Subject: Rollers for our carton lines

Hello,

We build and maintain gravity and push conveyors for warehouses, and we need a free-running carrying roller for them. Fitters replace rollers in finished frames, often on site, so fitting must take one person and no tools. We expect to use about 100,000 a year. It is a cheap product, bought by the hundred, so cost matters a great deal.

The frames already exist. The side rails are 360 mm apart inside, up to 3 mm thick, with closed hexagonal holes 11.3 to 11.8 mm across flats. There is 20 mm of free space outside each rail. The new rollers will run in rows with old ones, so they must be 50 mm in diameter.

Cartons and totes weigh up to 30 kg, run in the middle of the line and always lie on at least three rollers. They move at up to 1.5 m/s. A roller should sag less than 1 mm under them. At the light end, a 3 kg carton on three rollers must start by itself on a fall of 4 in 100.

Nobody should need more than 50 N of hand force to fit a roller, and a knock from a carton must not throw it out of the frame. Goods do push rollers sideways, and no turning face may then rub on a rail. Please stay below 0.75 kg each, as we carry the frames fully fitted.

The halls are indoors, between 0 and 35 °C, with dust, card fluff and an occasional splash. We will not grease rollers. A worn one is replaced whole.

Regards,
Conveyor maintenance

**Design reasoning**

**What the cartons ask of one roller**

Thirty kilograms on three rollers is 98 N each. A row is never quite level, though, and if the middle roller sits low the other two carry 147 N each. I design for 150 N at mid-length, so 75 N at each end.

The light carton sets the friction. On a fall of 4 in 100, 3 kg pulls with 3 × 9.81 × 0.04 = 1.18 N, or 0.39 N per roller. At a radius of 25 mm that leaves 9.8 N mm to start one roller.

Plain plastic bushes would be cheapest. The holes call for an 11 mm hexagon, whose corners put a bush at 6.4 mm radius or more. With friction of 0.2, the light carton alone costs 0.2 × 9.8 × 6.4 = 12.5 N mm, so it would not start. At full load and 1.5 m/s each bush would also turn about 6 W into heat. I choose ball bearings.

**Getting a rigid roller between two closed holes**

The axle must reach through both rails, yet go in from between them. Nuts or screws need tools. Two short sprung stubs would save steel, but each would have to hold 75 N × 16 mm = 1,200 N mm of bending in a single 9 mm wide bearing, and would tip. One continuous bar takes that bending itself.

So the whole bar slides, one way only. It stands 5.5 mm out of the near end and 11.5 mm out of the far end. The fitter puts the short tip in its hole, pushes the long tip flush, swings the roller in and lets go. The stroke is 12 mm. The short tip then reaches at most 14.5 mm beyond a 3 mm rail, inside the 20 mm allowed.

The roller is 359 mm over its end faces, which leaves 0.5 mm at each rail. Swinging it in is tighter than that sounds, because the diagonal counts. With end faces 22.5 mm across it is √(359² + 22.5²) = 359.7 mm, which passes at 20 °C with 0.3 mm to spare. At 35 °C the PVC grows by about 340 × 0.00007 × 15 = 0.36 mm, which uses that up, and the saw's tolerance comes on top. So the tube must still be shortened, and the short tip lengthened to match. End faces 46 mm across would make it 361.9 mm and jam. This is why the ends are cones.

**Axle, spring and stops**

The axle is cold-drawn mild steel hexagon, 7/16 in or 11.11 mm, which passes the smallest hole with 0.19 mm to spare. It is 376 mm long. Its weakest section is the 9 mm groove for a stop ring: 1,200 / 71.6 = 17 MPa. Even if the groove's corners treble that, it is far below the yield of 235 MPa. Flats stay as drawn. A lathe only faces, chamfers and grooves the ends, and the bar is then blackened and oiled.

One spring works between a stop ring on the near side and the near bearing. With 1.2 mm wire, 14.4 mm mean diameter and 4.5 active coils, the rate is 81,500 × 1.2⁴ / (8 × 14.4³ × 4.5) = 1.57 N/mm. Fitted at 25 mm from 37 mm free, it pushes with 19 N; with the long tip flush, 37 N. At full stroke it is 13 mm long, against 7.8 mm solid.

At rest the far stop ring lies against the far end's parts, so the short tip cannot be pushed in. Both rings are bought DIN 6799 clips, size 9.

The spring must not push on the plastic snaps that hold the end caps. A thrust collar at each end bridges the snap and stands on the steel inner ring. The same collar seats the spring in a deep cup, and its brim stops the ring. It is PA6, for toughness against the ring's knocks, moulded in one piece, in a mould that parts at the spring's floor.

**Tube and bearing ends**

A steel tube only 1 mm thick weighs 0.41 kg and would bring the roller to about 0.85 kg. Aluminium would be light enough but costs more. Rigid PVC, 50 × 2.8 mm and 340 mm long, weighs 0.20 kg. Over 331 mm between the bearings, at a modulus of 3,000 MPa, it sags 150 × 331³ / (48 × 3,000 × 116,000) = 0.33 mm.

The tube is extruded and sawn. An extruded bore is too loose in size for a press fit, so each end is bored from 44.4 to 45 mm and grooved for a barb.

The bearing is a 6002-2RZ C3, bought greased for life. The hexagon fixes its size: the next one down has a 12 mm bore, and the bar is 12.8 mm over its corners. The RZ seals do not rub, which the light carton needs.

The housing is injection moulded in PP, which does not swell with moisture as PA6 does. Filled solid between bearing and tube it would be 6.6 mm thick, and would sink and cool slowly. I make it two walls of about 2 mm, joined by a web and twelve ribs. The load turns round the bearing seat and the skirt, so both must stay tight. The seat is 0.05 mm tight at its mouth and 0.24 mm at its floor. The skirt is 0.1 mm tight, and the bearing spreads it by about as much again. If the housing gave nothing, the tube would see 0.2 / 45 × 3,000 = 13 MPa of hoop stress.

**A still face at the rail, and dust**

A PP cap is pressed into each inner ring. Its hexagonal bore sits on the axle, so it cannot turn. Its nose stands 4.5 mm proud of the turning rim, so only the nose can touch the rail. Side thrust goes from tube to rim, bearing, cap shoulder and nose, always against solid faces.

Six fingers snap behind the inner ring. Once the axle is in, two opposite fingers can move inward by 0.36 mm between them, or 0.47 mm on the thinnest h11 bar. To let go they need 0.4 mm each.

A rubbing seal would use up the starting torque. The cap instead has two rings that run either side of a lip on the housing, with 0.6 to 0.7 mm at the tightest places.

**Putting it together**

1. Press a bearing into each housing and a cap into each bearing, which makes two cartridges.
2. Clip both stop rings onto the axle.
3. Slide a collar and a cartridge over the long tip, and stand that end down.
4. Drop the spring and the second collar over the upper end.
5. Lower the tube and press it onto the lower cartridge.
6. Line up the second cap with the hexagon, which stands in plain view, and press that cartridge in. This loads the spring.

**Check against the brief**

- Diameter 50 mm: met; the rims are 49.6 mm.
- Rails 360 mm apart, 3 mm thick: met once the roller is in; swinging it in waits for the shorter tube. With the roller against the far rail the short tip still enters 4.5 mm, of which 3.5 mm is full hexagon. Rails that spread take this away millimetre for millimetre.
- Free space outside the rails: met, 14.5 mm used of 20 mm with a 3 mm rail, and under 17.5 mm with any thinner one.
- Fitting without tools: not met yet. An 11.3 mm hole in a 3 mm rail lets the far end lift only about 20 mm; an 11.5 mm hole gives about 40 mm. Whether that clears the rail depends on how far the holes lie below its edge: 20 mm frees the whole tip only down to about 20 − 6 = 14 mm. Before release the short end, which the model still has at full thickness, must become a thinner hexagon to suit the depth of the buyer's holes, at the price of a further operation and more play, and be tried in an 11.3 mm hole. Turned round, it would leave the second cap nothing in view to line up with. Thinning only the 5.5 mm that shows at rest would not help: with the long tip flush, the short end stands 5.5 + 11.5 = 17 mm out, and the thin part must be as long as that. At rest its shoulder then lies inside the second cap, and how it finds the hexagonal bore while that cartridge is pressed in has still to be worked out. Taking a roller out may need a pin, because the long tip must be pushed back through the rail's thickness. A pin is a tool, so release also waits for the buyer's answer on it.
- Hand force under 50 N: met by calculation, 37 N with the tip flush.
- Staying in when knocked: to be tested. Driving the long tip out takes about 0.28 J.
- Sag under 1 mm: met for moving goods at 150 N. The axle adds under 0.02 mm, and half the PVC's stiffness would still give only 0.65 mm.
- Speed of 1.5 m/s: met; 573 rpm is easy for this bearing, which takes over 10,000.
- Light carton starting: to be tested. I estimate under 5 N mm against 9.8 N mm.
- No turning face at the rail: met.
- Mass under 0.75 kg: met, 0.635 kg.
- Dust, splashes and 0 to 35 °C: to be tested. It will not bear immersion, and an oiled black axle rusts if kept wet. The grip that seat and skirt keep after creep, at 0 and at 35 °C, has yet to be worked out.
- No greasing: met.
- Cost: not costed; every piece must be priced at 100,000 a year before release.

Some weak spots stay open. A stiff tote that rocks on one high roller can load it with nearly 294 N; it would sag about 0.7 mm, but the press fits need a test at that load. PVC creeps, so heavy goods should not stand for hours on a warm roller. The buyer must say how long they do, and the sag be worked out for that time at 35 °C; over 1 mm, the tube needs a thicker wall. At the edges of the tolerances the hoop stress in the tube ends may reach about 24 MPa as pressed, an estimate to be tested. In 11.8 mm holes the axle has 0.7 mm of play and may rattle. Each time the long tip springs out, the axle hits its stop with up to 0.34 J, which the far housing's small bead and barb must hold; that needs a test too, and a deeper bead and barb if they give.

design.py (build123d, millimetres) builds the pieces and their assembly, and ends with product, the parts list, where each made piece names the folder of its shop programs. Its other words: bodies: what moves as one, the first standing still; joins: how the copies of a body hold; joints: a tree, each at 0 in the pose drawn; stops: copies that meet at the end of a range; loops: pins that close a linkage; springs: their two ends; order: each copy with the way it comes from, and how far; show: about six seconds of the product at work; stands: false if it is held, hung or bolted down; mounted: what a wall, door or bench holds; along: threaded on before the wire is fixed; part_of: the larger machine; carries: the load of its use; yearly: how many are made in a year; spec: the ratings, loads, sizes and flows of such a product; turn: leaves its place by turning; tolerances: datums, sizes and fits that matter, by piece.

FILE: design.py
"""PVC conveyor roller, 50 mm, on two ball bearings and a sprung hexagonal axle."""
from math import radians, tan

from build123d import *


# Housing, cap and collar share one origin: on the axis, in the plane of the tube's end, with z outward.
DRAFT = tan(radians(1))  # slope of moulded walls
FINE_DRAFT = 0.6  # degrees, in seats and on ribs
GAP = 0.6  # running gap of the labyrinth
ROOT_R = 0.5  # moulded corners
BEAD, BEAD_LAND = 0.35, 0.5  # snap beads: height and width of the crest
LATCH = 0.15  # a snap latches so far before its shoulder seats

# Tube
TUBE_D, TUBE_L = 50, 340
TUBE_WALL = 2.8
TUBE_EDGE = 0.2
SOCKET_D, SOCKET_L, SOCKET_LEAD = 45, 17, 1.5  # bored for the housing's skirt
CATCH_D, CATCH_AT, CATCH_W = 46.2, 12, 3  # groove for the housing's barb

BEARING_BORE, BEARING_D, BEARING_W, INNER_RING_D = 15, 32, 9, 20.4
BEARING_EDGE, RING_GAP = 0.3, 0.05

# Bearing housing
RIM_W, RIM_D, RIM_CROWN = 5, 46, 20
MOUTH_D = 41  # takes the cap's skirt
WALL = 2
SKIRT_L, BARB_AT = 16, CATCH_AT + LATCH
SEAT_D = BEARING_D - 0.05  # at its mouth; the draft makes it 0.15 tight under the balls
SKIRT_D = SOCKET_D + 0.1  # the bearing spreads it as much again
SEAT_BAND, SKIRT_BAND = [-0.1, 0.07], [-0.11, 0.11]  # both fits stay tight under the turning load
SEAT_BEAD = 0.4  # its 45 degree flank grips the bearing's edge and strips off the core
BACK_LIP_D = 28.5  # bears on the outer ring only
RIBS, RIB_T = 12, 1.2

# Seal cap
CONE_D, NOSE_D, CONE_H = 33, 22.5, 4.5
STEPS, STEP_H, TREAD = 5, 0.65, 0.3
CAP_WALL, CAP_LIP_T = 1.8, 1.1
HUB_D = 17  # bears on the inner ring only
SLEEVE_D, SLEEVE_TIP_D, SLEEVE_L = BEARING_BORE + 0.1, 14.7, 11
SLIT_W, SLIT_L = 1.2, 8  # at the hexagon's corners: six snap fingers, which the axle then locks
HEX_BORE, HEX_LAND = 11.4, 6  # a straight land inside the bearing slides on the axle
FUNNEL_D, FUNNEL_L = 13.6, 1.5  # leads the axle into the sleeve
NOSE_Z = RIM_W + CONE_H

# Axle, for a hex roller frame: holes 11.3 to 11.8 across flats, rails 360 apart
AXLE_AF = 11.112  # the 11 hexagon as 7/16 in drawn bar
NEAR_OUT, NEAR_CHAMFER = 5.5, 1  # the fixed tip, for rails to 3 thick: the far stop keeps it from being pushed in
FAR_OUT, FAR_CHAMFER = 11.5, 1.5  # the hex roller's sprung tip, which finds its hole by itself
STROKE = FAR_OUT + 0.5  # the sprung tip goes just under flush

# Stop ring, DIN 6799 size 9: drawn without its lobes
GROOVE_D, GROOVE_W = 9, 1.15
RING_D, RING_T, RING_MOUTH = 18.5, 1.1, 7.6

# Spring: 1.6 N/mm; it holds the axle on its stop with 19 N, and 37 N pushes the far tip flush
WIRE, SPRING_D, COILS = 1.2, 15.6, 4.5
SPRING_FREE, SPRING_FITTED = 37, 25

# Thrust collar: it bridges the cap's snap, and takes the spring and the stop rings straight to the inner ring
COLLAR_D, COLLAR_BORE, COLLAR_WEB = 20, 13.1, 2.5
RECESS_D = 16.4  # round the snap fingers on one side and the spring on the other
WEB_AT = SLEEVE_L + 0.5
FLOOR_AT = WEB_AT + COLLAR_WEB
BRIM_AT = FLOOR_AT + SPRING_FITTED - STROKE

# Places along the roller, from its middle
NEAR_TIP, FAR_TIP = (TUBE_L / 2 + NOSE_Z + out for out in (NEAR_OUT, FAR_OUT))
AXLE_L = NEAR_TIP + FAR_TIP
SPRING_SEAT = TUBE_L / 2 - FLOOR_AT
NEAR_RING, FAR_RING = SPRING_SEAT - SPRING_FITTED, TUBE_L / 2 - BRIM_AT  # their outer faces
AXLE_ENDS = [(-1, NEAR_TIP, NEAR_CHAMFER, NEAR_RING - RING_T),  # way, tip, chamfer, the groove's inner flank
             (1, FAR_TIP, FAR_CHAMFER, FAR_RING - RING_T)]
AXIS_Z = TUBE_D / 2


def corners(sketch, *points):
    """The sketch's vertices at these points."""
    return [sketch.vertices().sort_by_distance(point)[0] for point in points]


def make_tube():
    end, socket, catch = TUBE_L / 2, SOCKET_D / 2, CATCH_D / 2
    with BuildPart() as tube:
        with BuildSketch():
            Circle(TUBE_D / 2)
        extrude(amount=end, both=True)
        chamfer(tube.edges().filter_by(GeomType.CIRCLE), TUBE_EDGE)
        Hole(TUBE_D / 2 - TUBE_WALL)
        with BuildSketch(Plane.XZ):  # at each end a socket with its lead-in and retaining groove
            Polygon((0, end), (0, end - SOCKET_L), (socket, end - SOCKET_L), (socket, end - SOCKET_LEAD),
                    (catch, end), align=None)
            with Locations((0, end - CATCH_AT)):
                Rectangle(catch, CATCH_W, align=(Align.MIN, Align.MAX))
            mirror(about=Plane.XZ)
        revolve(axis=Axis.Z, mode=Mode.SUBTRACT)
    return tube.part


def make_bearing_housing():
    rim, mouth, back_lip = TUBE_D / 2 - TUBE_EDGE, MOUTH_D / 2, BACK_LIP_D / 2
    skirt, seat = SKIRT_D / 2, SEAT_D / 2
    cup, pocket = seat + WALL, skirt - WALL
    back, lip_top = BEARING_W + WALL, RIM_W - CAP_WALL - GAP
    with BuildPart() as housing:
        with BuildSketch(Plane.XZ) as section:
            with BuildLine():
                crown = RadiusArc((rim, 0), (RIM_D / 2, RIM_W), -RIM_CROWN)
                labyrinth = Polyline(crown @ 1, (mouth + RIM_W * DRAFT, RIM_W), (mouth, 0), (cup, 0),
                                     (cup - lip_top * DRAFT, lip_top), (seat + BEAD, lip_top))
                bore = Polyline(labyrinth @ 1, (seat - SEAT_BEAD, SEAT_BEAD / 2 + BEAD_LAND),
                                (seat - SEAT_BEAD, SEAT_BEAD / 2), (seat, -SEAT_BEAD / 2),
                                (seat - BEARING_W * tan(radians(FINE_DRAFT)), -BEARING_W),
                                (back_lip, -BEARING_W), (back_lip + WALL * DRAFT, -back))
                coring = Polyline(bore @ 1, (cup - BEARING_W * DRAFT, -back), (cup, -WALL), (pocket, -WALL),
                                  (pocket + (SKIRT_L - WALL) * DRAFT, -SKIRT_L))
                Polyline(coring @ 1, (skirt - BEAD, -SKIRT_L), (skirt + BEAD, -BARB_AT - BEAD_LAND),
                         (skirt + BEAD, -BARB_AT), (skirt, -BARB_AT), (skirt, 0), crown @ 0)
            make_face()
            fillet(corners(section, (RIM_D / 2, RIM_W), (mouth, 0), (cup, 0), (cup, -back), (cup, -WALL),
                           (pocket, -WALL)), ROOT_R)
        revolve(axis=Axis.Z)
        with BuildSketch(Plane.XY.offset(-WALL / 2)):  # ribs carry the load from skirt to seat
            with PolarLocations((cup + pocket) / 2, RIBS, start_angle=180 / RIBS):
                Rectangle(pocket - cup + WALL, RIB_T)
        extrude(amount=-BEARING_W, taper=FINE_DRAFT)
    return housing.part


def make_seal_cap():
    nose, cone, hub, sleeve = NOSE_D / 2, CONE_D / 2, HUB_D / 2, SLEEVE_D / 2
    skirt, lip, catch = MOUTH_D / 2 - GAP, SEAT_D / 2 - SEAT_BEAD - GAP, BEARING_W + LATCH
    under, roof, lean = RIM_W - CAP_WALL, NOSE_Z - CAP_WALL, (RIM_W - GAP) * DRAFT
    run = (cone - nose) * STEP_H / CONE_H
    steps = [(cone - k * run + tread, RIM_W + k * STEP_H) for k in range(1, STEPS + 1) for tread in (TREAD, 0)]
    with BuildPart() as cap:
        with BuildSketch(Plane.XZ) as section:
            with BuildLine():
                face = Polyline((skirt, RIM_W), (cone, RIM_W), *steps, (nose, NOSE_Z), (0, NOSE_Z))
                funnel = Polyline(face @ 1, (0, FUNNEL_L - SLEEVE_L), (AXLE_AF / 2, FUNNEL_L - SLEEVE_L),
                                  (FUNNEL_D / 2, -SLEEVE_L), (SLEEVE_TIP_D / 2, -SLEEVE_L))
                spigot = Polyline(funnel @ 1, (sleeve + BEAD, -catch - BEAD_LAND), (sleeve + BEAD, -catch),
                                  (sleeve, -catch), (sleeve, 0), (hub, 0))
                Polyline(spigot @ 1, (hub + roof * DRAFT, roof), (nose - CAP_WALL / 2, roof),
                         (lip - CAP_LIP_T, RIM_W), (lip - CAP_LIP_T / 2, under),
                         (skirt - CAP_WALL * DRAFT, under), face @ 0)
            make_face()
            for outside in (skirt, lip):  # a ring on either side of the housing's lip
                Polygon((outside, RIM_W), (outside - CAP_LIP_T, RIM_W), (outside - CAP_LIP_T + lean, GAP),
                        (outside - lean, GAP), align=None)
            fillet(corners(section, (nose, NOSE_Z), (hub, roof), (nose - CAP_WALL / 2, roof),
                           (lip - CAP_LIP_T, RIM_W), (lip, under), (skirt - CAP_LIP_T, under)), ROOT_R)
        revolve(axis=Axis.Z)
        with BuildSketch():
            bore = RegularPolygon(HEX_BORE / 2, 6, major_radius=False)
            fillet(bore.vertices(), ROOT_R)
        land = extrude(amount=-HEX_LAND, mode=Mode.SUBTRACT)
        extrude(land.faces().filter_by(Plane.XY), SLEEVE_L, taper=-FINE_DRAFT, mode=Mode.SUBTRACT)
        with BuildSketch(Plane.XY.offset(-SLEEVE_L)):
            with PolarLocations(sleeve, 6):
                Rectangle(sleeve, SLIT_W)
        extrude(amount=SLIT_L, taper=FINE_DRAFT, mode=Mode.SUBTRACT)
    return cap.part


def make_thrust_collar():
    with BuildPart() as collar:
        for end in (BEARING_W, BRIM_AT):  # foot and cup
            with BuildSketch(Plane.XY.offset(-FLOOR_AT)):
                Circle(COLLAR_D / 2)
            extrude(amount=FLOOR_AT - end, taper=FINE_DRAFT)
        for floor, end in ((WEB_AT, BEARING_W), (FLOOR_AT, BRIM_AT)):
            with BuildSketch(Plane.XY.offset(-floor)):
                Circle(RECESS_D / 2)
            extrude(amount=floor - end, taper=-FINE_DRAFT, mode=Mode.SUBTRACT)
        fillet(collar.edges().filter_by(GeomType.CIRCLE).sort_by(SortBy.RADIUS)[:2], ROOT_R)
        Hole(COLLAR_BORE / 2)
    return collar.part


def make_axle():
    with BuildPart() as axle:
        with BuildSketch(Plane.XY.offset(-NEAR_TIP)):
            bar = RegularPolygon(AXLE_AF / 2, 6, major_radius=False)
        extrude(amount=AXLE_L)
        for way, tip, edge, groove in AXLE_ENDS:
            with BuildSketch(Plane.XZ.rotated((0, 90 - 90 * way, 0))):  # turned: chamfer and ring groove
                with Locations((bar.radius - edge, tip)):
                    Polygon((0, 0), (2 * edge, -2 * edge), (2 * edge, 0), align=None)
                with Locations((GROOVE_D / 2, groove)):
                    Rectangle(bar.radius, GROOVE_W, align=Align.MIN)
            revolve(axis=Axis.Z, mode=Mode.SUBTRACT)
    return axle.part


def make_spring():
    # The room that the coil takes as fitted
    with BuildPart() as spring:
        with BuildSketch():
            Circle(SPRING_D / 2)
            Circle(SPRING_D / 2 - WIRE, mode=Mode.SUBTRACT)
        extrude(amount=SPRING_FITTED)
    return spring.part


def make_stop_ring():
    with BuildPart() as ring:
        with BuildSketch():
            Circle(RING_D / 2)
            Circle(GROOVE_D / 2, mode=Mode.SUBTRACT)
            Rectangle(RING_D, RING_MOUTH, align=(Align.MIN, Align.CENTER), mode=Mode.SUBTRACT)
        extrude(amount=RING_T)
    return ring.part


def make_bearing_inner_ring():
    with BuildPart() as ring:
        with BuildSketch():
            Circle(INNER_RING_D / 2)
            Circle(BEARING_BORE / 2, mode=Mode.SUBTRACT)
        extrude(amount=BEARING_W)
        chamfer(ring.edges().filter_by(GeomType.CIRCLE).sort_by(SortBy.RADIUS)[:2], BEARING_EDGE)
    return ring.part


def make_bearing_outer_ring():
    with BuildPart() as ring:
        with BuildSketch():
            Circle(BEARING_D / 2)
        extrude(amount=BEARING_W)
        chamfer(ring.edges().filter_by(GeomType.CIRCLE), BEARING_EDGE)
        Hole(INNER_RING_D / 2 + RING_GAP)
    return ring.part


def on_axis(x):
    return [x, 0, AXIS_Z]


def place(x, way=1):
    """On the roller's axis at x, with the piece's z along +x or -x."""
    return Location(on_axis(x), (0, 90 * way, 0))


if __name__ == "__main__":
    ends = [place(way * TUBE_L / 2, way) for way in (-1, 1)]
    housing, cap, collar, ring = make_bearing_housing(), make_seal_cap(), make_thrust_collar(), make_stop_ring()
    inner, outer = make_bearing_inner_ring(), make_bearing_outer_ring()
    assembly = Compound(children=[
        place(0) * make_tube(),  # Tube-1
        *[end * housing for end in ends],  # Bearing housing
        *[end * Pos(Z=-BEARING_W) * outer for end in ends],  # Bearing outer ring
        *[end * Pos(Z=-BEARING_W) * inner for end in ends],  # Bearing inner ring
        *[end * cap for end in ends],  # Seal cap
        *[end * collar for end in ends],  # Thrust collar
        place(0) * make_axle(),  # Axle-1
        *[place(x) * ring for x in (-NEAR_RING, FAR_RING - RING_T)],  # Stop ring
        place(-SPRING_SEAT) * make_spring(),  # Spring-1
    ])


def cartridge(n, way):
    """Housing, bearing and cap are snapped together before they go into the tube."""
    return {"group": f"cartridge {n}", "steps": [
        {"put": [f"Bearing housing-{n}"]},
        {"put": [f"Bearing outer ring-{n}", f"Bearing inner ring-{n}"], "from": [way, 0, 0], "travel": 20},
        {"put": [f"Seal cap-{n}"], "from": [way, 0, 0], "travel": 20}]}


product = {
    "name": "PVC conveyor roller",
    "yearly": 100000,
    "pieces": {
        "Tube": {"folder": "tube", "material": "PVC", "finish": "#86887c plastic"},
        "Bearing housing": {"folder": "bearing_housing", "material": "PP", "finish": "#ecc80c plastic"},
        "Seal cap": {"folder": "seal_cap", "material": "PP", "finish": "#ecc80c plastic"},
        "Thrust collar": {"folder": "thrust_collar", "material": "PA6", "finish": "black plastic"},
        "Axle": {"folder": "axle", "material": "mild steel S235", "finish": "blackened steel"},
        "Spring": {"folder": "spring", "material": "spring steel", "finish": "steel"},
        "Bearing outer ring": {"bought": "BEARING 6002-2RZ C3", "material": "bearing steel 100Cr6", "finish": "steel"},
        "Bearing inner ring": {"bought": "BEARING 6002-2RZ C3", "material": "bearing steel 100Cr6", "finish": "steel"},
        "Stop ring": {"bought": "DIN6799 9"},
    },
    "bodies": {
        "near cap": ["Seal cap-1", "Bearing inner ring-1", "Thrust collar-1"],
        "shell": ["Tube-1", "Bearing housing-1", "Bearing housing-2", "Bearing outer ring-1", "Bearing outer ring-2"],
        "axle": ["Axle-1", "Stop ring-1", "Stop ring-2"],
        "far cap": ["Seal cap-2", "Bearing inner ring-2", "Thrust collar-2"],
    },
    "joins": [[a, b, how] for n in (1, 2) for how in ("press", "snap") for a, b in (
        (f"Bearing housing-{n}", "Tube-1"),
        (f"Bearing outer ring-{n}", f"Bearing housing-{n}"),
        (f"Seal cap-{n}", f"Bearing inner ring-{n}"))],
    "joints": [
        {"name": "turn", "type": "hinge", "on": "near cap", "moves": "shell", "at": on_axis(0), "axis": [1, 0, 0]},
        {"name": "push", "type": "slide", "on": "near cap", "moves": "axle", "at": on_axis(0), "axis": [1, 0, 0],
         "range": [-STROKE, 0]},
        {"name": "far bearing", "type": "hinge", "on": "shell", "moves": "far cap", "at": on_axis(0), "axis": [1, 0, 0]},
    ],
    "stops": [
        {"joint": "push", "at": 0, "between": ["Stop ring-2", "Thrust collar-2"]},
        {"joint": "push", "at": -STROKE, "between": ["Stop ring-1", "Thrust collar-1"]},
    ],
    "loops": [{"between": ["far cap", "axle"], "type": "slot", "at": [TUBE_L / 2, -AXLE_AF / 2, AXIS_Z],
               "axis": [0, 1, 0], "along": [1, 0, 0]}],
    "springs": [{"copy": "Spring-1", "from": ["near cap", on_axis(-SPRING_SEAT)], "to": ["axle", on_axis(-NEAR_RING)]}],
    "order": [  # built upright, far end down: the loose pieces stay on, and both tips enter their caps in plain view
        {"put": ["Axle-1"]},
        {"put": ["Stop ring-1", "Stop ring-2"], "from": [0, 0, 1], "travel": 20},
        {"put": ["Thrust collar-2"], "from": [1, 0, 0], "travel": 60},
        cartridge(2, 1),
        {"put": ["@cartridge 2"], "from": [1, 0, 0], "travel": 40},
        {"put": ["Spring-1"], "from": [-1, 0, 0], "travel": 60},
        {"put": ["Thrust collar-1"], "from": [-1, 0, 0], "travel": 60},
        {"put": ["Tube-1"], "from": [-1, 0, 0], "travel": AXLE_L},
        cartridge(1, -1),
        {"put": ["@cartridge 1"], "from": [-1, 0, 0], "travel": 40},
    ],
    "show": [
        {"move": {"push": -STROKE}, "seconds": 1.5},
        {"move": {"push": 0}, "seconds": 0.5},
        {"move": {"turn": 1440}, "seconds": 4, "steady": True},
    ],
    "carries": [{"on": ["Tube-1"], "newtons": 150}],
    "stands": False,
    "mounted": ["Axle-1"],  # its tips lie in the rails' hexagonal holes, where they can slide but not turn
    "part_of": "roller conveyor",
    "tolerances": {
        "Bearing housing": {"features": [{"at": [SEAT_D / 2, 0, -BEARING_W / 2], "size": SEAT_BAND},
                                         {"at": [SKIRT_D / 2, 0, -BEARING_W / 2], "size": SKIRT_BAND}]},
        "Tube": {"features": [{"at": [SOCKET_D / 2, 0, way * (TUBE_L - CATCH_AT) / 2], "size": "JS8"}
                              for way in (-1, 1)]},
    },
    "spec": {
        "size": [AXLE_L, TUBE_D, TUBE_D],
        "grams": 635,
        "mates": [["Axle-1", "hex roller"]],
        "work": [{"drive": "push", "by": "hand", "out": "push", "travel": STROKE}],
        "loads": [{"on": "Tube-1", "newtons": 150, "way": [0, 0, -1], "at": [0, 0, TUBE_D]}],
    },
}
